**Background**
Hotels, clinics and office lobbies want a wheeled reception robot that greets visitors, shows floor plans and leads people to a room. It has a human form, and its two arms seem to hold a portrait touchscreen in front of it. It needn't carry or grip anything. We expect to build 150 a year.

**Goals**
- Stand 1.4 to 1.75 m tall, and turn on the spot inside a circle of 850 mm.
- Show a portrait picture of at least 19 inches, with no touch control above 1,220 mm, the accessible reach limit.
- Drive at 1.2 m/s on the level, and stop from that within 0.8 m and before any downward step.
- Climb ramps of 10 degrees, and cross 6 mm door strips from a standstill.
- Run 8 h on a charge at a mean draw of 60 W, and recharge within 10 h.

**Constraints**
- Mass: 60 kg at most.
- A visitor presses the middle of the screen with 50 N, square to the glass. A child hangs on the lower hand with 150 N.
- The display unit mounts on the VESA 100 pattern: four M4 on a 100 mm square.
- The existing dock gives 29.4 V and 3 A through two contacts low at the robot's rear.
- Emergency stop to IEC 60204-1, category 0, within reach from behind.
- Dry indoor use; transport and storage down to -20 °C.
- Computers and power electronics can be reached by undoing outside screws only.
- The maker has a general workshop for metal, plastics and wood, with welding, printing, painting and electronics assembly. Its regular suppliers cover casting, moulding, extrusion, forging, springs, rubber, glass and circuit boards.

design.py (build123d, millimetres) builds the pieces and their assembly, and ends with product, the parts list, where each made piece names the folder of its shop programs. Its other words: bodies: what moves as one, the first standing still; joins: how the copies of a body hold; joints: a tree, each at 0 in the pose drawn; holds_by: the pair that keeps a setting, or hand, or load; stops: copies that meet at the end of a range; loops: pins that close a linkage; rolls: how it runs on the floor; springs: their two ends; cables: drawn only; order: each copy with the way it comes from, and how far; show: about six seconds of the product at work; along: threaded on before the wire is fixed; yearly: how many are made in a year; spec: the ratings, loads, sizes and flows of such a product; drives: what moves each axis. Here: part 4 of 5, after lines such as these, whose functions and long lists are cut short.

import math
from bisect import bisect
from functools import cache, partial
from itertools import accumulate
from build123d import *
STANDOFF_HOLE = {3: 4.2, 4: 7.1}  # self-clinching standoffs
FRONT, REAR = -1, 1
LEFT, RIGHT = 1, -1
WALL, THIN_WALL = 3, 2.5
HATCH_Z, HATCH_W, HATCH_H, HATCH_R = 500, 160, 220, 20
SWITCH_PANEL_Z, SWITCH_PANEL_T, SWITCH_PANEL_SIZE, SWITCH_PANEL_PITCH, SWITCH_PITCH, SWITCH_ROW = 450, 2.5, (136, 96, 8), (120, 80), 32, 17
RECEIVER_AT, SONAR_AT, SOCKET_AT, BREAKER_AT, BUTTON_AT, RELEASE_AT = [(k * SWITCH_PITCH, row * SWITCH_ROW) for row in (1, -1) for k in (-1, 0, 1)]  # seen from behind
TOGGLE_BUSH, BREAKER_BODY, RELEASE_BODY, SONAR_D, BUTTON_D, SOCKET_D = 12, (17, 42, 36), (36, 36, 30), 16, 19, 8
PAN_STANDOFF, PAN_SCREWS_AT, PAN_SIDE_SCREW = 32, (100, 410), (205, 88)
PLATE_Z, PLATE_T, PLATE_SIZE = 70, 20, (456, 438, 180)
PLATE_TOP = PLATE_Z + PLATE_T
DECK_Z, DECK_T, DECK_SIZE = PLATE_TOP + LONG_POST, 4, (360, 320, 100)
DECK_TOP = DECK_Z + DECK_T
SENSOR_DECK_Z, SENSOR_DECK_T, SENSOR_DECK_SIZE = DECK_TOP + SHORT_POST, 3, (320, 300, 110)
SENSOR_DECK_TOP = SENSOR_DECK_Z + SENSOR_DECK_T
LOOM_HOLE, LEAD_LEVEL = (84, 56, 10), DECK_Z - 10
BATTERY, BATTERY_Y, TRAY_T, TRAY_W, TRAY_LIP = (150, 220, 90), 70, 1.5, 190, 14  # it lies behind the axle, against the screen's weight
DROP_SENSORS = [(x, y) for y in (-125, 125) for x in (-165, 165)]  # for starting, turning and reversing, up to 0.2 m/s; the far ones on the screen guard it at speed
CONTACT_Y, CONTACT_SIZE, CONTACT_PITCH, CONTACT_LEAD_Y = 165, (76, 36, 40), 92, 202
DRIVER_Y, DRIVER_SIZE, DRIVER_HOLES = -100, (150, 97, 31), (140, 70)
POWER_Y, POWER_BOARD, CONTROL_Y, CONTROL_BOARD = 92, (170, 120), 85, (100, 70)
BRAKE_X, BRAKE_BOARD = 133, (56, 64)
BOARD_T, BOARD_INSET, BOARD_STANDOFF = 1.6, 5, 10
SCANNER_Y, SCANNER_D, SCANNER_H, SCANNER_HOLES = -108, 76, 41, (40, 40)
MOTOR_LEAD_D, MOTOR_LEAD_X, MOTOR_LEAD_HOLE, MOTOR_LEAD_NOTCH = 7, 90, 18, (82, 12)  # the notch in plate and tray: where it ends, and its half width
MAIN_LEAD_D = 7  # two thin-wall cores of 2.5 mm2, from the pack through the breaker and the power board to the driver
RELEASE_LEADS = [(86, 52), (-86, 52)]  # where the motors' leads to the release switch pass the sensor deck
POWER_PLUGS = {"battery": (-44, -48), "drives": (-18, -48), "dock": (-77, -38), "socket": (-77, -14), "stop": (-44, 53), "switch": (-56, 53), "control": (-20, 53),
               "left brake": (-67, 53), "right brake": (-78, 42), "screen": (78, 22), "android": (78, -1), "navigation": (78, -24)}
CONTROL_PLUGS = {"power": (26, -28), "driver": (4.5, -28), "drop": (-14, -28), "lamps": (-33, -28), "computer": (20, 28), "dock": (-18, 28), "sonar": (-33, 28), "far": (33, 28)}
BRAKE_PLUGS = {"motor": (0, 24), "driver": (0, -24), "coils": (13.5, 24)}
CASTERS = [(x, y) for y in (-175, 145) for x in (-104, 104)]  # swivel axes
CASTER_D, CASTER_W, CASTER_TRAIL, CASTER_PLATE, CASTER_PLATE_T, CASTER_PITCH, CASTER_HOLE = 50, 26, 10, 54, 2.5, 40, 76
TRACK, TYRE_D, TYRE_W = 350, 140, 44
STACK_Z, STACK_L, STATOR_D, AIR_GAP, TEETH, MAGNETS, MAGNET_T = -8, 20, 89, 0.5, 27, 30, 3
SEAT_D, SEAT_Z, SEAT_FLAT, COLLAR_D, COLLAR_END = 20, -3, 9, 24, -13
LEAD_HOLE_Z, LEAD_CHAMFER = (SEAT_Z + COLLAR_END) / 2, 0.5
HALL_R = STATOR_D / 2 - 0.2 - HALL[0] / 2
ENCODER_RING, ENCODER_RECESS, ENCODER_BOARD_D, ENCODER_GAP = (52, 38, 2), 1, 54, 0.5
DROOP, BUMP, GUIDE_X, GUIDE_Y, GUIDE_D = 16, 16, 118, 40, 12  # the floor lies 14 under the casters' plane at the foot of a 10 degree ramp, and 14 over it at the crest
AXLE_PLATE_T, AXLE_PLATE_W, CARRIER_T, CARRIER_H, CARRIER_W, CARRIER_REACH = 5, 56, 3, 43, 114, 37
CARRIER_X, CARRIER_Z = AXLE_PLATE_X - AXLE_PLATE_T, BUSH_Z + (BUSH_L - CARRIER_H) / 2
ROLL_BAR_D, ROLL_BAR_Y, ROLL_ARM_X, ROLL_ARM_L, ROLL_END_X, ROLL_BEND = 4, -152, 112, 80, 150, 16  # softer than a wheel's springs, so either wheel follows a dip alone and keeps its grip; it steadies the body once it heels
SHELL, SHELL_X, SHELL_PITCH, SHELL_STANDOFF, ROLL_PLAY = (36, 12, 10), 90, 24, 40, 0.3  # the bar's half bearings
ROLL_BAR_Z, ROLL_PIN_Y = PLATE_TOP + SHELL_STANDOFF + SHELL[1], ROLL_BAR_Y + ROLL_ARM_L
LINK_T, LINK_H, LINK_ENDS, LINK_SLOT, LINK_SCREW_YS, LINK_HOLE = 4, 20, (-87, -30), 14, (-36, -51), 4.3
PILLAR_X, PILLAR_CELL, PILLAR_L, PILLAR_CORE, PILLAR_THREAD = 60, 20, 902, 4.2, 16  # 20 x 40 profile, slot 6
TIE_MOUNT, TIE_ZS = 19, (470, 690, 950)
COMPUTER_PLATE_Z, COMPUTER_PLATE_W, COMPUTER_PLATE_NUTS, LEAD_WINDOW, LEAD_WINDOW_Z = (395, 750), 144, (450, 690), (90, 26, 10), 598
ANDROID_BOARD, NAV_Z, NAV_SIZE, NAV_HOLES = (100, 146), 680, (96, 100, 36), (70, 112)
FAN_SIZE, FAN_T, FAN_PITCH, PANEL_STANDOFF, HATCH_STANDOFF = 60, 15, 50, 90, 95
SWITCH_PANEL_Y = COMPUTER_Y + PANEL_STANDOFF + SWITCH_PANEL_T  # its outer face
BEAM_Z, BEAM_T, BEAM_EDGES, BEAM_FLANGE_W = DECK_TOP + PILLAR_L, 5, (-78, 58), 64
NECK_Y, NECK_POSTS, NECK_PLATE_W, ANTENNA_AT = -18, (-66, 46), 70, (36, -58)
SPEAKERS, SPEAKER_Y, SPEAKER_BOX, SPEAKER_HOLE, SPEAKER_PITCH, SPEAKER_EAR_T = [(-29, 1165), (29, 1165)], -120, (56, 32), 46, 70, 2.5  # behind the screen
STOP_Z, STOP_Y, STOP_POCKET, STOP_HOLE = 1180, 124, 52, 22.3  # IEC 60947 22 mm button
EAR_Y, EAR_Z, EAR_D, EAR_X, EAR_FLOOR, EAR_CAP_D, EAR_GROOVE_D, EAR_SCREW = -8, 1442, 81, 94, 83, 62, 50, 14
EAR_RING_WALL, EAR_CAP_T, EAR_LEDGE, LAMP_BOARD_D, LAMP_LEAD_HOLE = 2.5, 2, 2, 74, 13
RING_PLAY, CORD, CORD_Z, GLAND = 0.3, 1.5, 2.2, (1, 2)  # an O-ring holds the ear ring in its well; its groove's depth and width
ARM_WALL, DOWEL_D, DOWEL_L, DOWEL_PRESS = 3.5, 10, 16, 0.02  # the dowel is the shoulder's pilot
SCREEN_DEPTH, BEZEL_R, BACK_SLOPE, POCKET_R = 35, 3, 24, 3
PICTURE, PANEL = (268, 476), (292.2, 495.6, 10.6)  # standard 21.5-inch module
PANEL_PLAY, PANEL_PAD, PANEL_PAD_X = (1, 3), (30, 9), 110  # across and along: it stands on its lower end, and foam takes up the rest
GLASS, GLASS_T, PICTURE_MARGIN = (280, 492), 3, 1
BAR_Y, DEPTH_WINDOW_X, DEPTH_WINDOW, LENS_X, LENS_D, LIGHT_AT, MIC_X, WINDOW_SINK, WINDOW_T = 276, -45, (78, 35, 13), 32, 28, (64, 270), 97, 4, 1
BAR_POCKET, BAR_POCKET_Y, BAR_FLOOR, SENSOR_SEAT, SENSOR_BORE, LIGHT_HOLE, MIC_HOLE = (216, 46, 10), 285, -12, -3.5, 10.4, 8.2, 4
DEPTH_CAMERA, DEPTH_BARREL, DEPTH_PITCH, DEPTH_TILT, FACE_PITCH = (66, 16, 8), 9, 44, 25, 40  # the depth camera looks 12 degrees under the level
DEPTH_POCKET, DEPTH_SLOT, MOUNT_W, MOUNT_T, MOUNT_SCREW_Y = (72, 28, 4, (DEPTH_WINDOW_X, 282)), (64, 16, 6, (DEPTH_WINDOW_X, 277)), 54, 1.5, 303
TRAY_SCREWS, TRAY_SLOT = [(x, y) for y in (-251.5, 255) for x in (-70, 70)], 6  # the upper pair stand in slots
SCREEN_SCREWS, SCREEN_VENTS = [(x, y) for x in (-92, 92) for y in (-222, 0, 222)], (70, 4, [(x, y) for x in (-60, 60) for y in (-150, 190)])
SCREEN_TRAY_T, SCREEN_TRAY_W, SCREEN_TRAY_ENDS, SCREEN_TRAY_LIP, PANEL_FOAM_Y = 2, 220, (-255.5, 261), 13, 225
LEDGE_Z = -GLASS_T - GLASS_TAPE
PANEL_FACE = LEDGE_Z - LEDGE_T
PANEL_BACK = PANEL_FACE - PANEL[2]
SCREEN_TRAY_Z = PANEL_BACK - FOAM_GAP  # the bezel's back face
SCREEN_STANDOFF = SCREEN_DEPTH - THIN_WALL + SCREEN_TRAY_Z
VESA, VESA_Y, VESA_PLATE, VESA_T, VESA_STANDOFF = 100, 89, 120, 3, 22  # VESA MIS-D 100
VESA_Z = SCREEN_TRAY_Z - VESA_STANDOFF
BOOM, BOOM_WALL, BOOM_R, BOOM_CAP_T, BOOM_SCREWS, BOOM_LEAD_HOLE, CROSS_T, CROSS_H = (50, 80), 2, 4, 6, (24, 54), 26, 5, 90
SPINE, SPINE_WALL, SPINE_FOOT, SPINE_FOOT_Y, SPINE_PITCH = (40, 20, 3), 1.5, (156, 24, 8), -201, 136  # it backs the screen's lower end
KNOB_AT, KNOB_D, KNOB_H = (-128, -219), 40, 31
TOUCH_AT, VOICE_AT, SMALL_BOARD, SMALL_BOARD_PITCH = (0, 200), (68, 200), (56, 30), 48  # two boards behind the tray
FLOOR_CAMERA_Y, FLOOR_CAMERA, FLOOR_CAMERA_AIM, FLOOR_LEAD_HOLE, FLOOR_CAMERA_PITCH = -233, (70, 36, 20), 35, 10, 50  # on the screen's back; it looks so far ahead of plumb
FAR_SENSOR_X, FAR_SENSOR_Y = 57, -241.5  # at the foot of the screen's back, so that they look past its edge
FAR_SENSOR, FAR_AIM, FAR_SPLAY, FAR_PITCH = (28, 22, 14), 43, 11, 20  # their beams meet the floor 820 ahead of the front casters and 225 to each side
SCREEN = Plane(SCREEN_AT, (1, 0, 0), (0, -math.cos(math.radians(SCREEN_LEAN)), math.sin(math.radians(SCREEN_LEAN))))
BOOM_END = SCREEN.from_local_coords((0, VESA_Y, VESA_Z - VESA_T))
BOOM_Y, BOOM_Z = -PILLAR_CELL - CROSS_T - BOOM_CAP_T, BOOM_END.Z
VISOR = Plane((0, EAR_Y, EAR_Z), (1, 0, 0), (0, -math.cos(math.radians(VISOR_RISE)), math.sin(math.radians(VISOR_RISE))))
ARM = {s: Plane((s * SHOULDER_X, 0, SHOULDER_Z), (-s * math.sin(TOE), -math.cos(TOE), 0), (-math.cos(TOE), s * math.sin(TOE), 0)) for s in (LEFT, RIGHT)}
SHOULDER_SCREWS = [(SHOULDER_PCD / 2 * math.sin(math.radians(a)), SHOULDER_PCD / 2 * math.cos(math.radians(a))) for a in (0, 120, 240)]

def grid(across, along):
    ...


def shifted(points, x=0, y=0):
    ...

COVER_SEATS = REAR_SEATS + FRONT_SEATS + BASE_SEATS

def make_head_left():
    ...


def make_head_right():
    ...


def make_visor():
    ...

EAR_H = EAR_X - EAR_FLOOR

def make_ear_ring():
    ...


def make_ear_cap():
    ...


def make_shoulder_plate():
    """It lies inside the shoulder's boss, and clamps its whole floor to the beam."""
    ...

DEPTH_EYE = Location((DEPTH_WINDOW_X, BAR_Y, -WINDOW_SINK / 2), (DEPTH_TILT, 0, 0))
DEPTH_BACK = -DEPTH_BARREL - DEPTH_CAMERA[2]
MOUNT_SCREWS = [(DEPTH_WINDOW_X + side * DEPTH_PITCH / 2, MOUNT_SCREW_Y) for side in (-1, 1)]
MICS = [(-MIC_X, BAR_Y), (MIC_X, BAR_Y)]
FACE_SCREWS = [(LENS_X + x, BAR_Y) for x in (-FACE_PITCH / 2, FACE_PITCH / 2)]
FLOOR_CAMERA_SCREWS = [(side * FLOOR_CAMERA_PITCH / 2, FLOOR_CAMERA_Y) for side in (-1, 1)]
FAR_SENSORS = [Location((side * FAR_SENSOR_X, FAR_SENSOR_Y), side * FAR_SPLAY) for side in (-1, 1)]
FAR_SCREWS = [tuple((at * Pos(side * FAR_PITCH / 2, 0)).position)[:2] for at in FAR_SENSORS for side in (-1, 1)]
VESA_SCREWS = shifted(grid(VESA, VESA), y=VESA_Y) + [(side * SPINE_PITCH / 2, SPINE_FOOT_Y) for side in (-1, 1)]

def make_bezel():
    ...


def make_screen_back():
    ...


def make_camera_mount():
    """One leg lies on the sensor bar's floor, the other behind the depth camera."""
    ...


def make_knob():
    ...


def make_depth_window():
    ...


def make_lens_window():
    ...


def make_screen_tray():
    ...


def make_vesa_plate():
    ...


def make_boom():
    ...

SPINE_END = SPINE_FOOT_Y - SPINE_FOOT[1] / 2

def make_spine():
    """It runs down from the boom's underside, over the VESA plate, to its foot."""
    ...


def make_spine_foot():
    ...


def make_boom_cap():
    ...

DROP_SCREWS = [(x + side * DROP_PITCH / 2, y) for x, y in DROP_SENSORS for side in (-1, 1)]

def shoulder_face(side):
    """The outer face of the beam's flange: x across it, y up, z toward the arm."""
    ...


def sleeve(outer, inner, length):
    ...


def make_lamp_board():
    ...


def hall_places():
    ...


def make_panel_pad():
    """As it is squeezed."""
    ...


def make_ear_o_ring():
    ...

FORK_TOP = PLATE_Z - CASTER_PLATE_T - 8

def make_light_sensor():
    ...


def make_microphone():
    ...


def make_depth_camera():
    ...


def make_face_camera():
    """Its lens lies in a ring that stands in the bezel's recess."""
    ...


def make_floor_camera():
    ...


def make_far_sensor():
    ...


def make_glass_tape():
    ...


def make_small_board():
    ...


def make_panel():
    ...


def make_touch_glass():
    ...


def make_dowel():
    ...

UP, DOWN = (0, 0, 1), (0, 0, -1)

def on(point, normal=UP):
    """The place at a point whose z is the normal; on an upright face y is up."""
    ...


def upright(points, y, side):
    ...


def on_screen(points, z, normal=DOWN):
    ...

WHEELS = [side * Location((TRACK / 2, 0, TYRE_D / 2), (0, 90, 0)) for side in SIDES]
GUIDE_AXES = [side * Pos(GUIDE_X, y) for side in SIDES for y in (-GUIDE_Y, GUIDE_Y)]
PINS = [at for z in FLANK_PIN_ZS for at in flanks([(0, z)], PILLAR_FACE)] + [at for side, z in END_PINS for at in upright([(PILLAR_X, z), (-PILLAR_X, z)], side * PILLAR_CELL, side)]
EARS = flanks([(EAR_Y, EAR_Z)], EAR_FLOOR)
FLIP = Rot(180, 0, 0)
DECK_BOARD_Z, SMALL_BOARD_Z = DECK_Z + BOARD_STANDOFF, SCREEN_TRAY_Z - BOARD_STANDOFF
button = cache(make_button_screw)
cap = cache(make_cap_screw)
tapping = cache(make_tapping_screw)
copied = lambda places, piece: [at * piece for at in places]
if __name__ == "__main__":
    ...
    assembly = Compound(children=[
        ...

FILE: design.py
        *copied([shoulder_face(side).location * Pos(0, 0, ARM_WALL + BEAM_T + 1 - DOWEL_L) for side in (LEFT, RIGHT)], make_dowel()),  # Arm dowel
        *copied([shoulder_face(side).location * Pos(0, 0, ARM_WALL) for side in (LEFT, RIGHT)], make_shoulder_plate()),  # Shoulder plate
        *copied([shoulder_face(side).location * Pos(x, y, -BEAM_T) * FLIP for side in (LEFT, RIGHT) for x, y in SHOULDER_SCREWS], cap(5, 16)),  # Shoulder screw

        Location() * make_head_left(),  # Head left-1
        Location() * make_head_right(),  # Head right-1
        VISOR.location * make_visor(),  # Visor-1
        *copied(EARS, make_lamp_board()),  # Lamp board
        *copied([at * Pos(x, 0, BOARD_T) for at in EARS for x in (-EAR_SCREW, EAR_SCREW)], button(3, 8)),  # Ear screw
        *copied(EARS, make_ear_ring()),  # Ear ring
        *copied([at * Pos(0, 0, CORD_Z) for at in EARS], make_ear_o_ring()),  # Ear O-ring
        *copied([at * Pos(0, 0, EAR_H - EAR_CAP_T) for at in EARS], make_ear_cap()),  # Ear cap

        SCREEN.location * make_bezel(),  # Bezel-1
        SCREEN.location * Pos(0, 0, LEDGE_Z) * make_glass_tape(),  # Glass tape-1
        SCREEN.location * make_touch_glass(),  # Touch glass-1
        SCREEN.location * Pos(0, 0, PANEL_FACE) * make_panel(),  # Display panel-1
        *copied([SCREEN.location * on((side * PANEL_PAD_X, PANEL[1] / 2, (PANEL_FACE + PANEL_BACK) / 2), (0, 1, 0)) for side in (-1, 1)], make_panel_pad()),  # Panel pad
        SCREEN.location * Pos(0, 0, SCREEN_TRAY_Z) * make_screen_tray(),  # Screen tray-1
        *copied(on_screen(TRAY_SCREWS, SCREEN_TRAY_Z - SCREEN_TRAY_T), tapping(2.9, 9.5)),  # Tray screw
        *copied(on_screen(VESA_SCREWS, SCREEN_TRAY_Z), sleeve(STANDOFF_HOLE[4], 4, VESA_STANDOFF)),  # VESA standoff
        SCREEN.location * Pos(DEPTH_WINDOW_X, BAR_Y, -WINDOW_SINK) * make_depth_window(),  # Depth window-1
        SCREEN.location * Pos(LENS_X, BAR_Y, -WINDOW_SINK) * make_lens_window(),  # Lens window-1
        SCREEN.location * DEPTH_EYE * make_depth_camera(),  # Depth camera-1
        SCREEN.location * make_camera_mount(),  # Camera mount-1
        *copied([SCREEN.location * DEPTH_EYE * on((side * DEPTH_PITCH / 2, 0, DEPTH_BACK - MOUNT_T), DOWN) for side in (-1, 1)], button(3, 6)),  # Mount screw
        SCREEN.location * Pos(LENS_X, BAR_Y, BAR_FLOOR) * make_face_camera(),  # Face camera-1
        *copied(on_screen(MOUNT_SCREWS, BAR_FLOOR - MOUNT_T) + on_screen(FACE_SCREWS, BAR_FLOOR - BOARD_T), tapping(2.2, 6.5)),  # Camera screw
        SCREEN.location * Pos(*LIGHT_AT) * make_light_sensor(),  # Light sensor-1
        *copied(on_screen(MICS, SENSOR_SEAT, UP), make_microphone()),  # Microphone
        SCREEN.location * Pos(*TOUCH_AT, SMALL_BOARD_Z) * make_small_board(),  # Touch controller-1
        SCREEN.location * Pos(*VOICE_AT, SMALL_BOARD_Z) * make_small_board(),  # Voice board-1
        SCREEN.location * make_screen_back(),  # Screen back-1
        SCREEN.location * Pos(0, FLOOR_CAMERA_Y, -SCREEN_DEPTH) * make_floor_camera(),  # Floor camera-1
        *copied([SCREEN.location * at * Pos(0, 0, -SCREEN_DEPTH) for at in FAR_SENSORS], make_far_sensor()),  # Far drop sensor
        *copied(on_screen(FLOOR_CAMERA_SCREWS, THIN_WALL - SCREEN_DEPTH, UP), button(3, 8)),  # Floor camera screw
        *copied(on_screen(FAR_SCREWS, THIN_WALL - SCREEN_DEPTH, UP), button(3, 8)),  # Far sensor screw
        *copied(on_screen(SCREEN_SCREWS, SCREEN_TRAY_Z), sleeve(STANDOFF_HOLE[3], 3, SCREEN_STANDOFF)),  # Screen standoff
        *copied(on_screen(SCREEN_SCREWS, -SCREEN_DEPTH), button(3, 8)),  # Screen screw
        *copied(on_screen([KNOB_AT], THIN_WALL - SCREEN_DEPTH, UP), tapping(2.9, 13)),  # Knob screw
        *copied(on_screen([KNOB_AT], -SCREEN_DEPTH), make_knob()),  # Corner knob

        SCREEN.location * Pos(0, VESA_Y, VESA_Z - VESA_T) * make_vesa_plate(),  # VESA plate-1
        *copied(on_screen(VESA_SCREWS, VESA_Z - VESA_T), button(4, 10)),  # VESA screw
        on((0, BOOM_Y, BOOM_Z), (0, -1, 0)) * make_boom(),  # Boom-1
        on((0, BOOM_Y, BOOM_Z), (0, 1, 0)) * make_boom_cap(),  # Boom cap-1
        SCREEN.location * Location((0, SPINE_END, VESA_Z - VESA_T - SPINE[1] / 2), (-90, 0, 0)) * make_spine(),  # Spine-1
        SCREEN.location * Pos(0, SPINE_FOOT_Y, VESA_Z - VESA_T) * make_spine_foot(),  # Spine foot-1
        *copied(upright(shifted(grid(*BOOM_SCREWS), y=BOOM_Z), -PILLAR_CELL, REAR), cap(6, 12)),  # Boom screw
    ])


# ---------------------------------------------------------------- product

def copies(name, first, last=None):
    """Copies 1 to first of a piece, or first to last."""
    return [f"{name}-{k}" for k in (range(first, last + 1) if last else range(1, first + 1))]


def made(name, material, finish, **more):
    return {name: {"folder": name.lower().replace(" ", "_"), "material": material, "finish": finish, **more}}


def bought(name, what, finish=None, material=None, grams=None, **more):
    return {name: {"bought": what, **({"finish": finish, "material": material, "grams": grams} if finish else {}), **more}}


def thread(male, d, pitch, start, end, x=0, y=0):
    return {"male": male, "d": d, "pitch": pitch, "from": [x, y, start], "to": [x, y, end]}


def standoff(name, length):
    return bought(name, f"hexagon standoff M4 x {length}, male and female", "brass", "brass", round(0.36 * length), threads=[thread(True, 4, 0.7, 0, -6), thread(False, 4, 0.7, length, length - 10)])


def put(names, way=None, travel=30):
    names = [names] if isinstance(names, str) else names
    return {"put": names, **({"from": list(way), "travel": travel} if way else {})}


def lead_in(names, *moves):
    """Copies that come by several straight moves, given from their place outward."""
    return {"put": names, "path": [list(move) for move in moves]}


def group(name, *group_steps):
    return {"group": name, "steps": list(group_steps)}


def cable(d, finish, *corners, ends_on="frame", moving=0):
    """A cable along straight runs between corners, bent on four diameters; its last corners may ride on another body."""
    points = [Vector(c) for c in corners]
    ways = [(b - a).normalized() for a, b in zip(points, points[1:])]
    body = lambda k: ends_on if k >= len(points) - moving else "frame"
    stations = [(body(0), points[0], ways[0])]
    for k, (before, after) in enumerate(zip(ways, ways[1:]), 1):
        back = 4 * d * math.tan(math.radians(before.get_angle(after)) / 2)
        stations += [(body(k), points[k] - before * back, before), (body(k), points[k] + after * back, after)]
    stations.append((body(len(points) - 1), points[-1], ways[-1]))
    return {"d": d, "finish": finish, "through": [[on_body, [round(v, 1) for v in at], [round(v, 3) for v in heading]] for on_body, at, heading in stations]}


def from_power(plug, z):
    x, y = POWER_PLUGS[plug]
    return (x, POWER_Y + y, DECK_BOARD_Z + BOARD_T), (x, POWER_Y + y, z)


def from_brake(side, plug, z):
    x, y = BRAKE_PLUGS[plug]
    return (side * BRAKE_X + x, y, DECK_BOARD_Z + BOARD_T), (side * BRAKE_X + x, y, z)


def from_controller(plug, z):
    x, y = CONTROL_PLUGS[plug]
    return (x, CONTROL_Y + y, SENSOR_DECK_Z + BOARD_STANDOFF + BOARD_T), (x, CONTROL_Y + y, z)


def in_screen(x, y, z):
    return tuple(SCREEN.from_local_coords((x, y, z)))


def through_boom(x, rise, depth):
    """From the mast, along the boom and so far into the screen."""
    return (x, 4, BOOM_Z + rise), (x, BOOM_END.Y + 10, BOOM_Z + rise), in_screen(x, VESA_Y + rise, depth)


def to_screen(x, rise, depth):
    """From the Android computer's upper sockets."""
    socket = math.copysign(9.5, x)
    return (socket, ANDROID_Y, ANDROID_HIGH), (socket, ANDROID_Y + 3, LEAD_WINDOW_Z), (x, -4, LEAD_WINDOW_Z), *through_boom(x, rise, depth)


def to_panel(at, depth, run, rise=0):
    """The last straight run into a unit on the switch panel, which reaches so deep behind its face."""
    x, z = -at[0], SWITCH_PANEL_Z + at[1] + rise
    return (x, SWITCH_PANEL_Y - depth - run, z), (x, SWITCH_PANEL_Y - depth, z)


def to_release(n, pair):
    """Two phases of motor n, up through the sensor deck to one of the release switch's two pairs of rows."""
    x, y = RELEASE_LEADS[n - 1]
    side = math.copysign(1, x)
    turn, end = to_panel((RELEASE_AT[0] - side * 9, RELEASE_AT[1]), SWITCH_PANEL_T + RELEASE_BODY[2], 22 + 3 * pair, 8 * pair)
    return (x + 3 * side * pair, y, 296), (x + 3 * side * pair, y, 362), (*turn[:2], 388), turn, end


def motor_cables(n, name, side):
    """The lead's sheath runs from inside the axle to just over the deck; at both ends its cores go on by themselves. They are set in silicone where they leave the axle's countersunk hole."""
    at = lambda *point: tuple((WHEELS[n - 1] * Pos(*point)).position)
    inside = lambda d, finish, *points: cable(d, finish, *[at(*p) for p in points], ends_on=f"{name} carrier", moving=len(points))
    x, fork, strip, rim = side * MOTOR_LEAD_X, DECK_TOP + 8, LEAD_HOLE_Z - 16, COLLAR_END - BOARD_T / 2
    return [
        cable(MOTOR_LEAD_D, BLACK_LEAD, (x, 0, fork), (x, 0, 200), (x, -44, 156), (x, 0, 116), (x, 0, TYRE_D / 2), at(0, 0, strip), ends_on=f"{name} carrier", moving=2),
        *[inside(2.1, POWER_LEAD, (-0.3, y, strip), (-0.3, y, LEAD_HOLE_Z + 0.3), (COLLAR_D / 2, y, LEAD_HOLE_Z + 0.3), (STATOR_D / 2 - 16, y, STACK_Z - 2.8)) for y in (-2.1, 0, 2.1)],
        inside(2, SIGNAL_LEAD, (-2.4, 0, strip), (-2.4, 0, LEAD_HOLE_Z + 2.4), (18, 0, LEAD_HOLE_Z + 2.4), (16, 13, COLLAR_END)),
        *[inside(0.8, SIGNAL_LEAD, *[(place * Pos(r - HALL_R, 0, z - STACK_Z)).position for r, z in ((HALL_R, STACK_Z), (HALL_R, rim), (ENCODER_BOARD_D / 2, rim))]) for place in hall_places()],
        cable(3, POWER_LEAD, (x, 0, fork), (x, 0, 262), *from_brake(side, "motor", 262)[::-1]),
        cable(4.5, POWER_LEAD, (x, 0, fork), (x, 0, 262), *to_release(n, -1)),
        cable(4.5, POWER_LEAD, *from_brake(side, "motor", 268), *to_release(n, 1)),
        cable(4.5, POWER_LEAD, *from_brake(side, "driver", 280), (side * 55, DRIVER_PLUGS, 280), (side * 55, DRIVER_PLUGS, DRIVER_TOP)),
        cable(3, SIGNAL_LEAD, (x, 0, fork), (x, 0, 246), (side * 84, -36, 272), (side * 40, DRIVER_PLUGS, 272), (side * 40, DRIVER_PLUGS, DRIVER_TOP)),
        cable(3, BLACK_LEAD, *from_power(f"{name} brake", 296), *from_brake(side, "coils", 296)[::-1])]


def motor_steps(n, side):
    """A hub motor is built round its axle, which a rod through the hub's nose steers in, and is then bolted to its carrier."""
    out, inward, name = (side, 0, 0), (-side, 0, 0), "left" if side == LEFT else "right"
    bearing = lambda k: [f"Bearing inner ring-{k}", f"Bearing outer ring-{k}"]
    return [
        group(f"{name} stator", put(f"Axle-{n}"), put([f"Stator-{n}", f"Winding-{n}", *copies("Hall sensor", 3 * n - 2, 3 * n)], out, 60), put(f"Encoder board-{n}", inward, 60)),
        group(f"{name} cover", put(f"Hub cover-{n}"), put(bearing(2 * n), out), put(f"Encoder ring-{n}", out)),
        group(f"{name} motor", put(f"Hub-{n}"), put(bearing(2 * n - 1), inward, 60), put(f"Magnet rotor-{n}", inward, 60), put(f"Tyre-{n}", inward, 60), put(f"@{name} stator", inward, 70),
              put(f"@{name} cover", inward, 60), put(copies("Hub screw", 6 * n - 5, 6 * n), inward), put(f"Hub plug-{n}", out), put(f"Axle spacer-{n}", inward)),
        group(f"{name} drive", put(f"Carrier-{n}"), put(copies("Ball bushing", 2 * n - 1, 2 * n), UP, 60), put(copies("Retaining ring", 2 * n - 1, 2 * n), DOWN),
              put(copies("Retaining ring", 2 * n + 3, 2 * n + 4), UP), put(f"Axle plate-{n}", out),
              put(copies("Carrier screw", 4 * n - 3, 4 * n), out), put(copies("Carrier nut", 4 * n - 3, 4 * n), inward, 12), put(f"@{name} motor", DOWN, 150), put(f"Axle nut-{n}", inward))]


def arm_steps(n, side):
    name, out = "Left" if side == LEFT else "Right", ARM[side].z_dir * -side
    return [group(f"{name.lower()} shoulder", put(f"Shoulder plate-{n}"), put(f"Arm dowel-{n}", -out)),
            group(f"{name.lower()} arm", put(f"{name} arm inner-1"), put([f"@{name.lower()} shoulder", f"Upper arm rib-{n}", f"Forearm rib-{n}"], out, 90), put(f"{name} arm outer-1", out, 60)),
            put(f"@{name.lower()} arm", out, 60), put(copies("Shoulder screw", 3 * n - 2, 3 * n), -out, 20)]


WHITE, GREY, BLACK, ZINC, ALUMINIUM = "#f1f0f3 paint", "#4c4c4f paint", "#252527 plastic", "zinc steel", "aluminium"
STEEL, BAR, SHEET = "mild steel S235", "aluminium 6061-T6", "aluminium 5052-H32"
CASTER = "swivel plate caster, 50 x 26 polyurethane wheel, 40 kg"
STATOR = "frameless outrunner stator, 24 V 150 W, 27 slots, with Hall sensors"
POWER_LEAD, SIGNAL_LEAD, BLACK_LEAD = "#b3261e rubber", "#8a8d91 rubber", "black rubber"
AHEAD, ASTERN, TO_LEFT, TO_RIGHT = (0, -1, 0), (0, 1, 0), (1, 0, 0), (-1, 0, 0)
GLASS_SIDE, BACK_SIDE, CAMERA_SIDE = SCREEN.z_dir, -SCREEN.z_dir, -Plane(SCREEN.location * DEPTH_EYE).z_dir
DRIVES = [(1, "left", LEFT), (2, "right", RIGHT)]
DRIVER_TOP, DRIVER_PLUGS = DECK_TOP + DRIVER_SIZE[2], DRIVER_Y + DRIVER_SIZE[1] / 2 - 11
ANDROID_Y = PILLAR_CELL + BOARD_STANDOFF + BOARD_T + 5
ANDROID_LOW, ANDROID_HIGH, NAV_LOW = HATCH_Z - ANDROID_BOARD[1] / 2, HATCH_Z + ANDROID_BOARD[1] / 2, NAV_Z - NAV_SIZE[1] / 2
BREAKER_BACK = SWITCH_PANEL_T + BREAKER_BODY[2]
CAMERA_BACK, SOCKET_Z, LEAD_Z = BAR_FLOOR - BOARD_T, SMALL_BOARD_Z + 2.5, SCREEN_TRAY_Z - SCREEN_TRAY_T - 3.5

product = {
    "name": "Reception robot with a portrait touchscreen",
    "yearly": 150,
    "pieces": {
        **made("Base cover", "ABS", GREY), **made("Base pan", "ABS", GREY), **made("Base lug", "ABS", BLACK), **made("Foot lug", "ABS", BLACK),
        **made("Skirt front", "ABS", WHITE), **made("Skirt rear", "ABS", WHITE), **made("Skirt rib", "ABS", "white plastic"),
        **made("Lower lug", "ABS", BLACK), **made("Upper lug", "ABS", BLACK), **made("Shoulder plate", STEEL, ZINC),
        **made("Slot window", "acrylic", "#141416 plastic"), **made("Hatch", "ABS", WHITE), **made("Switch panel", STEEL, "black paint"),
        **made("Waist", "ABS", WHITE), **made("Chest", "ABS", WHITE), **made("Back", "ABS", WHITE), **made("Shoulder deck", "ABS", GREY),
        **made("Left chest lug", "ABS", BLACK), **made("Right chest lug", "ABS", BLACK), **made("Left back lug", "ABS", BLACK), **made("Right back lug", "ABS", BLACK),
        **made("Speaker baffle", "ABS", BLACK), **made("Chest rib", "ABS", "white plastic"), **made("Upper arm rib", "ABS", "white plastic"), **made("Forearm rib", "ABS", "white plastic"),
        **made("Left arm outer", "ABS", WHITE), **made("Left arm inner", "ABS", WHITE), **made("Right arm outer", "ABS", WHITE), **made("Right arm inner", "ABS", WHITE),
        **made("Head left", "ABS", WHITE), **made("Head right", "ABS", WHITE), **made("Visor", "PC", "#0c0c0e plastic"),
        **made("Ear ring", "acrylic", "#94e4ea plastic"), **made("Ear cap", "ABS", "white plastic"),
        **made("Bezel", "ABS", "#252527 paint"), **made("Screen back", "ABS", BLACK), **made("Corner knob", "ABS", "white plastic"),
        **made("Depth window", "acrylic", "#141416 plastic"), **made("Lens window", "acrylic", "#23262e plastic"),
        **made("Screen tray", SHEET, ALUMINIUM), **made("VESA plate", STEEL, "black paint"), **made("Boom", STEEL, "black paint"), **made("Boom cap", STEEL, "black paint"),
        **made("Spine", STEEL, "black paint"), **made("Spine foot", STEEL, "black paint"), **made("Camera mount", SHEET, ALUMINIUM),
        **made("Base plate", STEEL, ZINC), **made("Drive deck", STEEL, ZINC), **made("Sensor deck", SHEET, ALUMINIUM), **made("Waist plate", SHEET, WHITE),
        **made("Long post", BAR, ALUMINIUM), **made("Short post", BAR, ALUMINIUM), **made("Battery tray", STEEL, ZINC), **made("Battery strap", STEEL, ZINC),
        **made("Pillar", "aluminium 6063-T6", ALUMINIUM), **made("Mast angle", STEEL, ZINC), **made("Computer plate", SHEET, ALUMINIUM), **made("Chest strut", SHEET, ALUMINIUM),
        **made("Cross plate", STEEL, ZINC), **made("Shoulder beam", STEEL, ZINC), **made("Neck plate", STEEL, ZINC), **made("Neck post", BAR, ALUMINIUM), **made("Head yoke", STEEL, ZINC),
        **made("Hub", BAR, "#2a2a2c aluminium"), **made("Hub cover", BAR, "#2a2a2c aluminium"), **made("Axle", "steel C45", "blackened steel"), **made("Axle spacer", "steel C45", "blackened steel"),
        **made("Axle plate", STEEL, ZINC), **made("Carrier", STEEL, ZINC), **made("Guide", "hardened shaft steel", "steel"),
        **made("Buffer", "rubber NR", "black rubber"), **made("Bump stop", "rubber NR", "black rubber"), **made("Spring", "spring steel", "steel"),
        **made("Roll bar", "spring steel", "blackened steel"), **made("Bar shell", "acetal (POM)", "white plastic"), **made("Bar link", "acetal (POM)", "white plastic"),
        **made("Power board", "FR4", "green plastic"), **made("Brake board", "FR4", "green plastic"), **made("Controller", "FR4", "green plastic"), **made("Lamp board", "FR4", "white plastic"),

        **bought("Caster plate", CASTER, "blackened steel", "steel", 85), **bought("Caster fork", CASTER, "blackened steel", "steel", 60), **bought("Caster wheel", CASTER, "black rubber", "polyurethane", 55),
        **bought("Stator", STATOR, "steel", "electrical steel", 520), **bought("Winding", STATOR, "copper", "copper", 330), **bought("Hall sensor", STATOR, "black plastic", "plastic", 0.1),
        **bought("Magnet rotor", "frameless outrunner rotor, 30 magnets in a steel ring, 102 x 24", "steel", "steel", 290),
        **bought("Encoder board", "encoder reader board, 5 V, with pads for three Hall sensors", "green plastic", "FR4", 7),
        **bought("Encoder ring", "magnetic encoder ring, 1024 lines", "black plastic", "ferrite", 8),
        **bought("Tyre", "solid tyre 140 x 44", "black rubber", "rubber", 210),
        **bought("Bearing inner ring", "BEARING 6002"), **bought("Bearing outer ring", "BEARING 6002"),
        **bought("Hub plug", "rubber blanking plug for a 26 mm hole", "black rubber", "rubber", 1.5),
        **bought("Ball bushing", "linear ball bushing LM12LUU, 12 x 21 x 57", "steel", "steel", 80),
        **bought("Retaining ring", "retaining ring without lugs for a 21 mm bushing", "blackened steel", "spring steel", 1.2, flexible=True),
        **bought("Battery", "lithium-ion pack 25.2 V 22.4 Ah with protection board and thermistor", "#2456a6 plastic", "plastic", 3400),
        **bought("Motor driver", "dual brushless servo driver 24 V, 2 x 15 A, 30 A peak, RS-485", "black paint", "aluminium", 430),
        **bought("Laser scanner", "laser scanner 25 m, 5 V 2.5 W", "black plastic", "plastic", 190, threads=[thread(False, 3, 0.5, 0, 7, x, y) for x, y in grid(*SCANNER_HOLES)]),
        **bought("Drop sensor", "infrared time-of-flight drop sensor 5 V, open-collector output, angled head", "black plastic", "plastic", 8),
        **bought("Far drop sensor", "single-point time-of-flight ranger 5 V, 8 m, 250 Hz, switching output, angled head", "black plastic", "plastic", 10,
                 threads=[thread(False, 3, 0.5, 0, -7, side * FAR_PITCH / 2) for side in (-1, 1)]),
        **bought("Floor camera", "time-of-flight depth camera, 100 x 75 degrees, USB, 3 W", "black plastic", "plastic", 60, threads=[thread(False, 3, 0.5, 0, -7, x) for x, _ in FLOOR_CAMERA_SCREWS]),
        **bought("Rear sonar", "ultrasonic ranger 5 V, 3 m, in an M16 panel housing", "black plastic", "plastic", 8, threads=[thread(True, SONAR_D, 1, 0, -14)]),
        **bought("Sonar nut", "panel nut M16 x 1", "black plastic", "plastic", 1, threads=[thread(False, SONAR_D, 1, 0, 3)]),
        **bought("Battery breaker", "toggle circuit breaker 25 A, 50 V DC", "black plastic", "plastic", 45, threads=[thread(True, TOGGLE_BUSH, 1, 6, -SWITCH_PANEL_T)]),
        **bought("Release switch", "four-pole toggle switch with a locking lever, 25 A, 28 V DC", "black plastic", "plastic", 70, threads=[thread(True, TOGGLE_BUSH, 1, 6, -SWITCH_PANEL_T)]),
        **bought("Toggle nut", "panel nut M12 x 1", "chrome", "brass", 1, threads=[thread(False, TOGGLE_BUSH, 1, 0, 2.5)]),
        **bought("Charging contacts", "docking contact block, two poles, 10 A", "brass", "plastic", 120),
        **bought("Android computer", "Android single-board computer 12 V 10 W", "#1d3f73 plastic", "FR4", 160),
        **bought("Navigation computer", "navigation computer 12 V 12 W", "black paint", "aluminium", 420),
        **bought("Fan", "fan 60 x 15, 12 V 1 W", "black plastic", "plastic", 35),
        **bought("Speaker", "loudspeaker 4 ohm 5 W in a sealed box 56 x 56 x 32, with gasket", "black plastic", "plastic", 110),
        **bought("Antenna", "Wi-Fi stub antenna", "black plastic", "plastic", 12, threads=[thread(True, 6, 1, 0, -5)]),
        **bought("Stop button", "emergency stop button 22 mm, 40 mm head, 2 NC, 3 A", "#c8201a plastic", "plastic", 45, threads=[thread(True, 22, 1, 0, -14)]),
        **bought("Stop button nut", "panel nut M22 x 1", "black plastic", "plastic", 3, threads=[thread(False, 22, 1, 0, 5)]),
        **bought("Power button", "latching push switch 19 mm, 24 V 3 A", "chrome", "stainless steel", 20, threads=[thread(True, BUTTON_D, 1, 0, -14)]),
        **bought("Power button nut", "panel nut M19 x 1", "chrome", "brass", 4, threads=[thread(False, BUTTON_D, 1, 0, 3)]),
        **bought("Charging socket", "JACK 5.5x2.1"),
        **bought("Dock receiver", "infrared receiver 5 V in an M8 panel housing", "black plastic", "plastic", 3, threads=[thread(True, 8, 1, 0, -8)]),
        **bought("Display panel", "21.5-inch LCD module 495.6 x 292.2, 12 V 15 W", "#e3e9e8 plastic", "glass", 1900),
        **bought("Touch glass", "21.5-inch capacitive touch glass, 3 mm toughened, with flat tail", "clear", "glass", 1030),
        **bought("Glass tape", "double-sided acrylic foam tape, 1.1 thick", "black rubber", "foam", 6),
        **bought("Touch controller", "capacitive touch controller board, USB", "green plastic", "FR4", 8),
        **bought("Voice board", "two-microphone board with echo canceller and light sensor input, USB", "green plastic", "FR4", 8),
        **bought("Depth camera", "stereo depth camera module, 87 x 58 degrees, USB", "black plastic", "plastic", 25,
                 threads=[thread(False, 3, 0.5, DEPTH_BACK, DEPTH_BACK + 6, side * DEPTH_PITCH / 2) for side in (-1, 1)]),
        **bought("Face camera", "8 MP camera module, USB", "black plastic", "plastic", 8),
        **bought("Light sensor", "ambient light sensor", "#141416 plastic", "plastic", 1), **bought("Microphone", "electret microphone 9.7 mm", "black plastic", "aluminium", 1),
        **bought("Deck bushing", "nylon cable bushing for an 18 mm hole", "black plastic", "PA6", 1), **bought("Ear bushing", "nylon cable bushing for a 13 mm hole", "black plastic", "PA6", 0.4),
        **bought("Neck bushing", "nylon cable bushing for a 14 mm hole", "black plastic", "PA6", 0.5), **bought("Lead bushing", "nylon cable bushing for a 26 mm hole", "black plastic", "PA6", 1),
        **bought("Loom edging", "self-adhesive grommet strip, 260 long", "black plastic", "PVC", 3), **bought("Window edging", "self-adhesive grommet strip, 215 long", "black plastic", "PVC", 2),
        **bought("Tie mount", "self-adhesive cable tie mount 19 x 19", "white plastic", "PA6", 1),
        **bought("Foam strip", "self-adhesive foam tape 20 x 3, 140 long", "black rubber", "foam", 1), **bought("Panel pad", "self-adhesive foam tape 9 x 5, 30 long", "black rubber", "foam", 0.2),
        **bought("Collar half", "two-piece clamp collar 4 x 16 x 9", "blackened steel", "steel", 6),
        **bought("Slot nut", "spring-ball T-slot nut M5 for slot 6", ZINC, "steel", 3, threads=[thread(False, 5, 0.8, -0.5, -5.3)]),
        **bought("Mast pin", "spring pin 4 x 20, ISO 8752", "blackened steel", "spring steel", 1.2),
        **standoff("Pan standoff", PAN_STANDOFF), **standoff("Bar standoff", SHELL_STANDOFF), **standoff("Panel standoff", PANEL_STANDOFF), **standoff("Hatch standoff", HATCH_STANDOFF),
        **{name: {"bought": size} for size, names in {
            "ISO7380 M3x6": ["Drop sensor screw", "Board screw", "Mount screw"], "ISO7380 M3x8": ["Scanner screw", "Ear screw", "Floor camera screw", "Far sensor screw", "Screen screw"],
            "ISO7380 M4x8": ["Computer screw", "Contact screw", "Driver screw", "Skirt screw", "Deck screw", "Hatch screw", "Panel screw", "Link screw"],
            "ISO7380 M4x10": ["Pan screw", "VESA screw", "Cover screw", "Back screw"], "ISO7380 M4x12": ["Hub screw", "Chest screw"],
            "ISO7380 M4x20": ["Base screw", "Fan screw"], "ISO7380 M4x30": ["Shell screw"], "ISO7380 M5x8": ["Angle screw"],
            "ISO7380 M5x10": ["Slot screw", "Cross plate screw"], "ISO7380 M5x12": ["Caster screw", "Strap screw", "Waist screw"], "ISO7380 M5x16": ["Carrier screw"], "ISO7380 M6x12": ["Neck stand screw"],
            "ISO4762 M4x12": ["Neck screw"], "ISO4762 M5x16": ["Pillar screw", "Shoulder screw"], "ISO4762 M6x12": ["Boom screw"], "ISO4762 M6x20": ["Post screw"], "ISO4762 M6x35": ["Foot screw"],
            "TAPPING 2.2x6.5": ["Camera screw"], "TAPPING 2.9x9.5": ["Tray screw", "Speaker screw"], "TAPPING 2.9x13": ["Knob screw"], "ISO7089 M4": ["Cover washer"],
            "ISO4032 M14x1.5": ["Axle nut"], "ISO7040 M5": ["Carrier nut"], "ISO4035 M8x1": ["Panel nut"], "ISO2338 10x16": ["Arm dowel"], "INSERT M4x6": ["Lug insert"], "ORING 79x1.5": ["Ear O-ring"],
            "STANDOFF M3x10": ["Board standoff"], "STANDOFF M3x14": ["Screen standoff"], "STANDOFF M4x22": ["VESA standoff"]}.items() for name in names},
    },
    "bodies": {
        "frame": ["Base plate-1"],
        "roll bar": ["Roll bar-1", *copies("Collar half", 4)],
        **{f"{name} carrier": [f"{piece}-{n}" for piece in ("Carrier", "Axle plate", "Axle", "Axle spacer", "Axle nut", "Stator", "Winding", "Encoder board", "Bar link")]
           + [c for piece in ("Carrier screw", "Carrier nut") for c in copies(piece, 4 * n - 3, 4 * n)]
           + [c for piece in ("Ball bushing", "Retaining ring", "Bearing inner ring", "Link screw") for c in copies(piece, 2 * n - 1, 2 * n)]
           + copies("Retaining ring", 2 * n + 3, 2 * n + 4) + copies("Hall sensor", 3 * n - 2, 3 * n) for n, name, _ in DRIVES},
        **{f"{name} wheel": [f"{piece}-{n}" for piece in ("Hub", "Hub cover", "Hub plug", "Tyre", "Magnet rotor", "Encoder ring")] + copies("Hub screw", 6 * n - 5, 6 * n) + copies("Bearing outer ring", 2 * n - 1, 2 * n)
           for n, name, _ in DRIVES},
        **{f"caster {part} {n}": [f"Caster {part}-{n}"] for n in range(1, 5) for part in ("fork", "wheel")},
    },
    # The axle nuts, and all screws of hubs, casters, chassis and mast, are set with medium thread locker
    "joins": [
        *[[f"{a}-{n}", f"{b}-{n}", how] for n in (1, 2) for a, b, how in (("Stator", "Axle", "glue"), ("Encoder board", "Axle", "glue"), ("Encoder ring", "Hub cover", "glue"),
                                                                          ("Magnet rotor", "Hub", "glue"), ("Tyre", "Hub", "glue"), ("Hub plug", "Hub", "press"), ("Ear cap", "Ear ring", "glue"))],
        *[[f"Bearing outer ring-{k}", f"{'Hub' if k % 2 else 'Hub cover'}-{(k + 1) // 2}", "press"] for k in range(1, 5)],
        *[[f"Retaining ring-{k + 1}", f"Ball bushing-{k % 4 + 1}", "snap"] for k in range(8)],
        *[[c, "Base plate-1", "press"] for c in copies("Guide", 4)],
        *[[f"Mast pin-{k + 1}", f"Pillar-{k % 2 + 1}", "press"] for k in range(len(PINS))],
        *[[f"{stop}-{k}", f"Guide-{k}", "press"] for stop in ("Buffer", "Bump stop") for k in range(1, 5)],
        *[[f"Board standoff-{k + 1}", ("Drive deck-1", "Sensor deck-1", "Computer plate-1", "Drive deck-1", "Drive deck-1", "Screen tray-1")[k // 4], "press"]
          for k in range(24)],  # self-clinching, as are the screen's standoffs
        *[[c, sheet, "press"] for piece, count, sheet in (("VESA standoff", 6, "Screen tray-1"), ("Screen standoff", 6, "Screen tray-1"), ("Ear bushing", 2, "Head yoke-1")) for c in copies(piece, count)],
        *[[f"Deck bushing-{k + 1}", ("Drive deck-1", "Sensor deck-1")[k // 2], "press"] for k in range(4)],
        *[[c, f"{sheet}-1", "press"] for c, sheet in zip(copies("Neck bushing", 2) + copies("Lead bushing", 3), ("Neck plate", "Head yoke", "Cross plate", "Shoulder beam", "VESA plate"))],
        *[[c, f"{sheet}-1", "glue"] for c, sheet in zip([*copies("Loom edging", 3), "Window edging-1"], ("Drive deck", "Sensor deck", "Waist plate", "Computer plate"))],
        *[[f"Tie mount-{k + 1}", f"Pillar-{k % 2 + 1}", "glue"] for k in range(2 * len(TIE_ZS))],
        *[[c, on_piece, "glue"] for c, on_piece in zip(copies("Foam strip", 4), (*copies("Battery strap", 2), "Screen tray-1", "Screen tray-1"))],
        *[[c, "Display panel-1", "glue"] for c in copies("Panel pad", 2)],
        *[[c, "Roll bar-1", "clamp"] for c in copies("Collar half", 4)],
        *[[f"Lug insert-{k + 1}", ("Lower lug-1", "Lower lug-2", "Upper lug-1", "Upper lug-2", "Lower lug-1", "Upper lug-1", "Lower lug-2", "Upper lug-2",
                                   "Foot lug-1", "Foot lug-2", "Right chest lug-1", "Left chest lug-1")[k // 2], "press"]
          for k in range(24)],  # melted in by their knurls
        *[[c, "Base cover-1", "glue"] for c in copies("Base lug", 2)],
        *[[c, "Skirt front-1", "glue"] for c in ("Slot window-1", *copies("Skirt rib", 2))],
        *[[c, "Chest-1", "glue"] for c in ("Left chest lug-1", "Right chest lug-1", "Speaker baffle-1", *copies("Chest rib", 2))],
        *[[c, "Back-1", "glue"] for c in ("Left back lug-1", "Right back lug-1")],
        *[[f"Arm dowel-{n}", f"Shoulder plate-{n}", "press"] for n in (1, 2)],
        *[[c, f"{name.title()} arm inner-1", "glue"] for n, name, _ in DRIVES for c in (f"Shoulder plate-{n}", f"Upper arm rib-{n}", f"Forearm rib-{n}", f"{name.title()} arm outer-1")],
        *[[f"{rib}-{n}", f"{name.title()} arm outer-1", "glue"] for n, name, _ in DRIVES for rib in ("Upper arm rib", "Forearm rib")],
        ["Visor-1", "Head left-1", "glue"], ["Visor-1", "Head right-1", "glue"],  # taped to their ledge, so it peels off
        *[[f"Ear O-ring-{n}", c, "press"] for n, name, _ in DRIVES for c in (f"Ear ring-{n}", f"Head {name}-1")],  # the ring pulls out by hand, which frees the lamp board
        *[[c, "Bezel-1", "glue"] for c in ("Glass tape-1", "Depth window-1", "Lens window-1", "Light sensor-1", *copies("Microphone", 2))], ["Touch glass-1", "Glass tape-1", "glue"],
        ["Boom-1", "Boom cap-1", "weld"], ["Boom-1", "VESA plate-1", "weld"], *[["Spine-1", c, "weld"] for c in ("Boom-1", "VESA plate-1", "Spine foot-1")],  # MIG, with both plates screwed to a flat jig
    ],
    "joints": [
        *[{"name": f"{name} suspension", "type": "slide", "on": "frame", "moves": f"{name} carrier", "at": [side * GUIDE_X, 0, CARRIER_Z], "axis": UP, "range": [-DROOP, BUMP], "holds_by": "load"}
          for _, name, side in DRIVES],
        {"name": "roll bar", "type": "hinge", "on": "frame", "moves": "roll bar", "at": [0, ROLL_BAR_Y, ROLL_BAR_Z], "axis": TO_LEFT,
         "range": [round(math.degrees(math.asin(lift / ROLL_ARM_L)), 2) for lift in (-DROOP, BUMP)]},
        *[{"name": f"{name} wheel", "type": "hinge", "on": f"{name} carrier", "moves": f"{name} wheel", "at": [side * TRACK / 2, 0, TYRE_D / 2], "axis": TO_LEFT} for _, name, side in DRIVES],
        *[{"name": f"caster swivel {n}", "type": "hinge", "on": "frame", "moves": f"caster fork {n}", "at": [x, y, FORK_TOP], "axis": UP} for n, (x, y) in enumerate(CASTERS, 1)],
        *[{"name": f"caster wheel {n}", "type": "hinge", "on": f"caster fork {n}", "moves": f"caster wheel {n}", "at": [x, y + CASTER_TRAIL, CASTER_D / 2], "axis": TO_LEFT} for n, (x, y) in enumerate(CASTERS, 1)],
    ],
    "loops": [{"between": [f"{name} carrier", "roll bar"], "type": "slot", "at": [side * (CARRIER_X + LINK_T / 2), ROLL_PIN_Y, ROLL_BAR_Z], "axis": TO_LEFT, "along": AHEAD} for _, name, side in DRIVES],
    "stops": [{"joint": f"{name} suspension", "at": at, "between": [f"Ball bushing-{2 * n}", f"{stop}-{2 * n}"]} for n, name, _ in DRIVES for at, stop in ((-DROOP, "Buffer"), (BUMP, "Bump stop"))],
    "springs": [{"copy": f"Spring-{k + 1}", "from": [f"{DRIVES[k // 2][1]} carrier", [at.position.X, at.position.Y, CARRIER_Z + CARRIER_H]], "to": ["frame", [at.position.X, at.position.Y, DECK_Z]]}
                for k, at in enumerate(GUIDE_AXES)],
    # The driver brakes at 1.25 m/s2: with 0.1 s to react, that is 700 from top speed, and the far drop sensors warn the controller 820 ahead. Ramps are mapped, and taken at 0.3 m/s.
    # The floor camera sees steps, feet and bags from the base's rim to 2.3 m ahead, the depth camera table tops and barriers at the screen's height. It reverses at 0.2 m/s, and so stops within 40
    "drives": [{"joint": f"{name} wheel", "by": [f"Stator-{n}", f"Magnet rotor-{n}"], "rated": 4, "peak": 10, "speed": 990, "brake": False} for n, name, _ in DRIVES],
    "rolls": {"along": AHEAD, "wheels": [*[[f"{name} wheel", f"Tyre-{n}"] for n, name, _ in DRIVES], *[[f"caster wheel {n}", f"Caster wheel-{n}"] for n in range(1, 5)]]},

    # Supply: the pack gives 25.2 V, through the 25 A breaker on the switch panel (which is also its isolator), to the power board's main relay, whose coil the power button switches.
    #   24 V drives, 8 A rated, and the driver is set to draw 18 A at most: switched and fused precharge, then drive relay -> motor driver -> a brake board each -> hub motors;
    #     each motor's lead also carries its Hall sensors and encoder, to the driver.
    #   Behind a resettable fuse, four converters of 3 A:
    #   12 V, 2.1 A: Android computer (which feeds touch controller, face camera, voice board with microphones and light sensor, speakers, fan and antenna).
    #   12 V, 1.3 A: display panel.
    #   12 V, 1.7 A: navigation computer (which feeds laser scanner, floor camera and depth camera).
    #   5 V, 0.85 A: controller with its inertial sensor (which feeds near and far drop sensors, sonar, dock receiver and both ear lamps, and commands the driver over RS-485).
    # Stop button (IEC 60204 category 0, two channels): one contact breaks the drive relay's coil and the precharge, the other the coils of the brake boards, whose relays then
    #   part each motor from the driver and short its windings. So they do whenever power is lost. Each wheel then drags with 0.5 to 0.8 N m per rad/s: on the level the robot stops within 450.
    #   Like its kind it has no holding brake: it creeps at up to 0.2 m/s on 1:12 and 0.45 on 10 degrees, so it parks on the level only. The controller reads both channels,
    #   so a welded contact shows, and it alone restarts. The computers stay on. The release switch opens two phases of each motor, so that a dead robot is wheeled away freely.
    # Charging: 29.4 V, 3 A from the dock's contacts or the socket, through a diode each and a resettable fuse, to the pack's side of the main relay. The controller senses
    #   both, won't drive while plugged in, and shuts the Android and panel converters, which leaves 2.4 A: 9.3 h. The pack's own board reads its thermistor.
    # Each cable is a sheath with all its cores, the return among them, and is tied to the mounts on the pillars; plugs and ties are not drawn
    "cables": [
        cable(MAIN_LEAD_D, POWER_LEAD, (-28, 5, PLATE_TOP + TRAY_T + BATTERY[2]), (-28, 10, 345), *to_panel(BREAKER_AT, BREAKER_BACK, 26, -12)),
        cable(MAIN_LEAD_D, POWER_LEAD, *from_power("battery", 276), (-30, -11, 276), (-30, -11, 335), (26, 48, 392), *to_panel(BREAKER_AT, BREAKER_BACK, 26, 12)),
        cable(MAIN_LEAD_D, POWER_LEAD, *from_power("drives", 286), (-14, DRIVER_PLUGS, 286), (-14, DRIVER_PLUGS, DRIVER_TOP)),
        *[lead for drive in DRIVES for lead in motor_cables(*drive)],

        cable(4, POWER_LEAD, *from_power("dock", 260), (-36, 20, 260), (-36, 20, LEAD_LEVEL - 8), (88, CONTACT_Y - 5, LEAD_LEVEL - 8), (88, CONTACT_LEAD_Y, 110), (0, CONTACT_LEAD_Y, 110),
              (0, CONTACT_LEAD_Y, 52), (0, CONTACT_Y + CONTACT_SIZE[1] / 2, 52)),
        cable(3, POWER_LEAD, *from_power("socket", 270), (-36, 20, 296), (-36, 20, 372), (-53, 90, 380), (-53, 90, 460), *to_panel(SOCKET_AT, 13, 14)),
        cable(3, POWER_LEAD, *from_power("switch", 272), (8, 20, 296), (8, 20, 368), (0, 70, 372), *to_panel(BUTTON_AT, 32, 15)),
        cable(4, POWER_LEAD, *from_power("stop", 278), (35, -10, 294), (35, -10, 1020), (0, 64, 1100), (0, 64, STOP_Z), (0, STOP_Y - 42, STOP_Z)),
        cable(4, POWER_LEAD, *from_power("android", 266), (36, 18, 296), (36, 18, 372), (28.5, ANDROID_Y, 400), (28.5, ANDROID_Y, ANDROID_LOW)),
        cable(4, POWER_LEAD, *from_power("navigation", 260), (30, 10, 292), (30, 10, 360), (42, 54, 400), (42, 54, 590), (34, 42, 606), (34, 42, NAV_LOW)),
        cable(4, POWER_LEAD, *from_power("screen", 276), (26, -12, 298), (26, -12, 960), (0, 4, 1010), *through_boom(0, -7, PANEL_BACK)),
        cable(5, SIGNAL_LEAD, *from_power("control", 284), (22, 14, 290), (22, 14, 352), *from_controller("power", 352)[::-1]),
        cable(3, SIGNAL_LEAD, *from_controller("driver", 346), (15, 2, 346), (15, 2, 296), (14, DRIVER_PLUGS, 280), (14, DRIVER_PLUGS, DRIVER_TOP)),
        cable(3, SIGNAL_LEAD, *from_controller("computer", 366), (18, 58, 392), (18, 58, 590), (10, 42, 608), (10, 42, NAV_LOW)),
        cable(3, SIGNAL_LEAD, *from_controller("dock", 360), (48, 90, 395), (48, 90, 456), *to_panel(RECEIVER_AT, 13, 14)),
        cable(3, SIGNAL_LEAD, *from_controller("sonar", 366), (8, 80, 395), *to_panel(SONAR_AT, 22, 16)),
        *[cable(2.5, SIGNAL_LEAD, *from_controller("far", 356), (-26 + 2 * side, -18, 372), (-26 + 2 * side, -18, 950), (x, 4, 1010), *through_boom(x, rise, LEAD_Z), in_screen(side * 30, 10, LEAD_Z),
                in_screen(side * FAR_SENSOR_X, FAR_SENSOR_Y, LEAD_Z), in_screen(side * FAR_SENSOR_X, FAR_SENSOR_Y, -SCREEN_DEPTH)) for side, x, rise in ((LEFT, 0.5, 0), (RIGHT, -5, -6))],
        *[cable(3.5, SIGNAL_LEAD, *from_controller("drop", 342 + k * 4), (4 * k - 8, -14, 342 + k * 4), (4 * k - 8, -14, LEAD_LEVEL), (x * 0.55, math.copysign(130, y), LEAD_LEVEL), (x, y, 120), (x, y, PLATE_Z))
          for k, (x, y) in enumerate(DROP_SENSORS)],
        cable(3, SIGNAL_LEAD, (0, SCANNER_Y + SCANNER_D / 2, SENSOR_DECK_TOP + 10), (0, -45, SENSOR_DECK_TOP + 10), (-14, -14, 372), (-14, 56, 372), (-14, 56, 590), (-14, 42, 608), (-14, 42, NAV_LOW)),
        cable(4, SIGNAL_LEAD, (-28.5, ANDROID_Y, ANDROID_HIGH), (-28.5, ANDROID_Y, 592), (-32, 44, 610), (-32, 44, NAV_LOW)),
        cable(2, BLACK_LEAD, (-28.5, ANDROID_Y, ANDROID_LOW), (-28.5, ANDROID_Y, 388), (-22, 10, 388), (-22, 10, HATCH_Z - FAN_SIZE / 2)),
        cable(5, SIGNAL_LEAD, *to_screen(-5, 0, PANEL_BACK)),
        cable(3, SIGNAL_LEAD, (-22, 42, NAV_LOW), (-22, 42, LEAD_WINDOW_Z), (-14, -4, LEAD_WINDOW_Z), *through_boom(-4, 6, LEAD_Z), in_screen(-36, 175, LEAD_Z),
              *[(SCREEN.location * DEPTH_EYE * Pos(0, -DEPTH_CAMERA[1] / 2 - run, DEPTH_BACK + 4)).position for run in (18, 0)]),
        cable(3, SIGNAL_LEAD, *to_screen(4, 4, LEAD_Z), in_screen(34, 175, LEAD_Z), in_screen(LENS_X, BAR_Y, -26), in_screen(LENS_X, BAR_Y, CAMERA_BACK)),
        cable(3, SIGNAL_LEAD, *to_screen(0.5, 6, LEAD_Z), in_screen(TOUCH_AT[0], TOUCH_AT[1] - SMALL_BOARD[1] / 2, SOCKET_Z)),
        cable(3, SIGNAL_LEAD, *to_screen(7, 1, LEAD_Z), in_screen(34, 150, LEAD_Z), in_screen(VOICE_AT[0], 168, SOCKET_Z), in_screen(VOICE_AT[0], VOICE_AT[1] - SMALL_BOARD[1] / 2, SOCKET_Z)),
        cable(0.3, "copper", *[in_screen(0, y, z) for y, z in ((GLASS[1] / 2 - 6, -GLASS_T - 0.15), (GLASS[1] / 2 - 3, -GLASS_T - 0.15), (GLASS[1] / 2 - 0.5, PANEL_FACE + 0.5), (PANEL[1] / 2 + 1.5, PANEL_FACE + 0.5),
                                                               (PANEL[1] / 2 + 1.5, SOCKET_Z), (TOUCH_AT[1] + SMALL_BOARD[1] / 2, SOCKET_Z))]),  # the touch glass's flat tail
        *[cable(1.2, BLACK_LEAD, in_screen(VOICE_AT[0] + 4 * k - 4, VOICE_AT[1] + SMALL_BOARD[1] / 2, SOCKET_Z), in_screen(VOICE_AT[0] + 4 * k - 4, 244, SOCKET_Z), in_screen(x, y, SOCKET_Z), in_screen(x, y, z))
          for k, (x, y, z) in enumerate([(-MIC_X, BAR_Y, -8), (*LIGHT_AT, -9), (MIC_X, BAR_Y, -8)])],
        cable(3, SIGNAL_LEAD, (22, 42, NAV_LOW), (22, 42, LEAD_WINDOW_Z), (16, -4, LEAD_WINDOW_Z), *through_boom(5, -5, LEAD_Z), in_screen(0, FLOOR_CAMERA_Y, LEAD_Z), in_screen(0, FLOOR_CAMERA_Y, -SCREEN_DEPTH - 2)),
        *[cable(2.5, BLACK_LEAD, (28.5, ANDROID_Y, ANDROID_HIGH), (28.5, ANDROID_Y, LEAD_WINDOW_Z), (x * 0.8, 2, LEAD_WINDOW_Z), (x * 0.8, 2, 1112), (x * 1.5, -100, 1112), (x * 1.5, -100, z - SPEAKER_BOX[0] / 2))
          for x, z in SPEAKERS],
        cable(2, BLACK_LEAD, (28.5, ANDROID_Y, ANDROID_HIGH), (28.5, ANDROID_Y, LEAD_WINDOW_Z + 6), (30, -4, LEAD_WINDOW_Z + 6), (30, -4, 1112), (*ANTENNA_AT, 1112), (*ANTENNA_AT, BEAM_Z)),
        *[cable(2.5, SIGNAL_LEAD, *from_controller("lamps", 362), (-20 + 2 * side, -12, 362), (-20 + 2 * side, -12, 1080), (2 * side, NECK_Y / 2, 1115), (2 * side, NECK_Y / 2, 1160), (2 * side, NECK_Y, 1220),
                (2 * side, NECK_Y, EAR_Z), (side * 50, EAR_Y, EAR_Z), (side * EAR_FLOOR, EAR_Y, EAR_Z)) for side in (LEFT, RIGHT)],
    ],
    "order": [
        put("Base plate-1"), put(copies("Guide", 4), UP),
        *[put([f"Caster {part}-{n}" for part in ("plate", "fork", "wheel")], DOWN) for n in range(1, 5)], put(copies("Caster screw", 16), DOWN, 70),
        put([*copies("Drop sensor", len(DROP_SENSORS)), "Charging contacts-1"], DOWN), put(copies("Drop sensor screw", len(DROP_SCREWS)) + copies("Contact screw", 2), DOWN, 50),
        put("Battery tray-1", UP), put("Battery-1", UP),
        *[step for n in (1, 2) for step in (group(f"strap {n}", put(f"Battery strap-{n}"), put(f"Foam strip-{n}", DOWN, 100)), put(f"@strap {n}", UP, 100))], put(copies("Strap screw", 4), UP, 100),
        *[group(f"{end} foot lug", put(f"Foot lug-{j + 1}"), *[put(f"Lug insert-{n + 9}", COVER_SEATS[n].z_dir) for n in (2 * j + 8, 2 * j + 9)]) for j, end in enumerate(("rear", "front"))],
        put(["@rear foot lug", "@front foot lug"], UP), put(copies("Base screw", 4), UP),
        put(copies("Long post", 4), UP), put(copies("Foot screw", 4), DOWN, 50), put(copies("Buffer", 4), UP, 140),
        *[step for n, _, side in DRIVES for step in motor_steps(n, side)],
        put(["@left drive", "@right drive"], UP, 220),
        put(copies("Bar standoff", 4), UP), put(copies("Bar shell", 2), UP), put("Roll bar-1", UP, 100), put(copies("Bar shell", 3, 4), UP), put(copies("Shell screw", 4), UP, 40),
        put(copies("Collar half", 2), DOWN), put(copies("Collar half", 3, 4), UP),
        *[step for n, _, side in DRIVES for step in (put(f"Bar link-{n}", (side, 0, 0), 80), put(copies("Link screw", 2 * n - 1, 2 * n), (side, 0, 0), 80))],
        put(copies("Bump stop", 4), UP, 60), put(copies("Spring", 4), UP, 70),  # the springs go in tied short, and are cut free once the deck is screwed down
        group("mast", put("Drive deck-1"), put(copies("Board standoff", 4) + copies("Board standoff", 13, 20), DOWN), put(["Loom edging-1", *copies("Deck bushing", 2), *copies("Pillar", 2), *copies("Short post", 4)], UP),
              put(copies("Pillar screw", 4) + copies("Post screw", 5, 8), DOWN)),
        put("@mast", UP), put(copies("Post screw", 4), UP),
        put(["Motor driver-1", "Power board-1", *copies("Brake board", 2)], UP), put(copies("Driver screw", 4) + copies("Board screw", 4) + copies("Board screw", 13, 20), UP, 40),
        put(copies("Slot nut", 4), UP, PILLAR_L), put("Mast pin-1", TO_LEFT), put("Mast pin-2", TO_RIGHT),
        put("Mast angle-1", TO_LEFT), put("Mast angle-2", TO_RIGHT), put(copies("Slot screw", 2), TO_LEFT), put(copies("Slot screw", 3, 4), TO_RIGHT),
        *[group(f"{end} {name.lower()} lug", put(f"{name} lug-{j + 1}"), put(copies("Lug insert", 4 * k + 2 * j + 1, 4 * k + 2 * j + 2), UP),
                *[put(f"Lug insert-{n + 9}", COVER_SEATS[n].z_dir) for n in (4 * j + 2 * k, 4 * j + 2 * k + 1)])
          for k, name in enumerate(("Lower", "Upper")) for j, end in enumerate(("rear", "front"))],
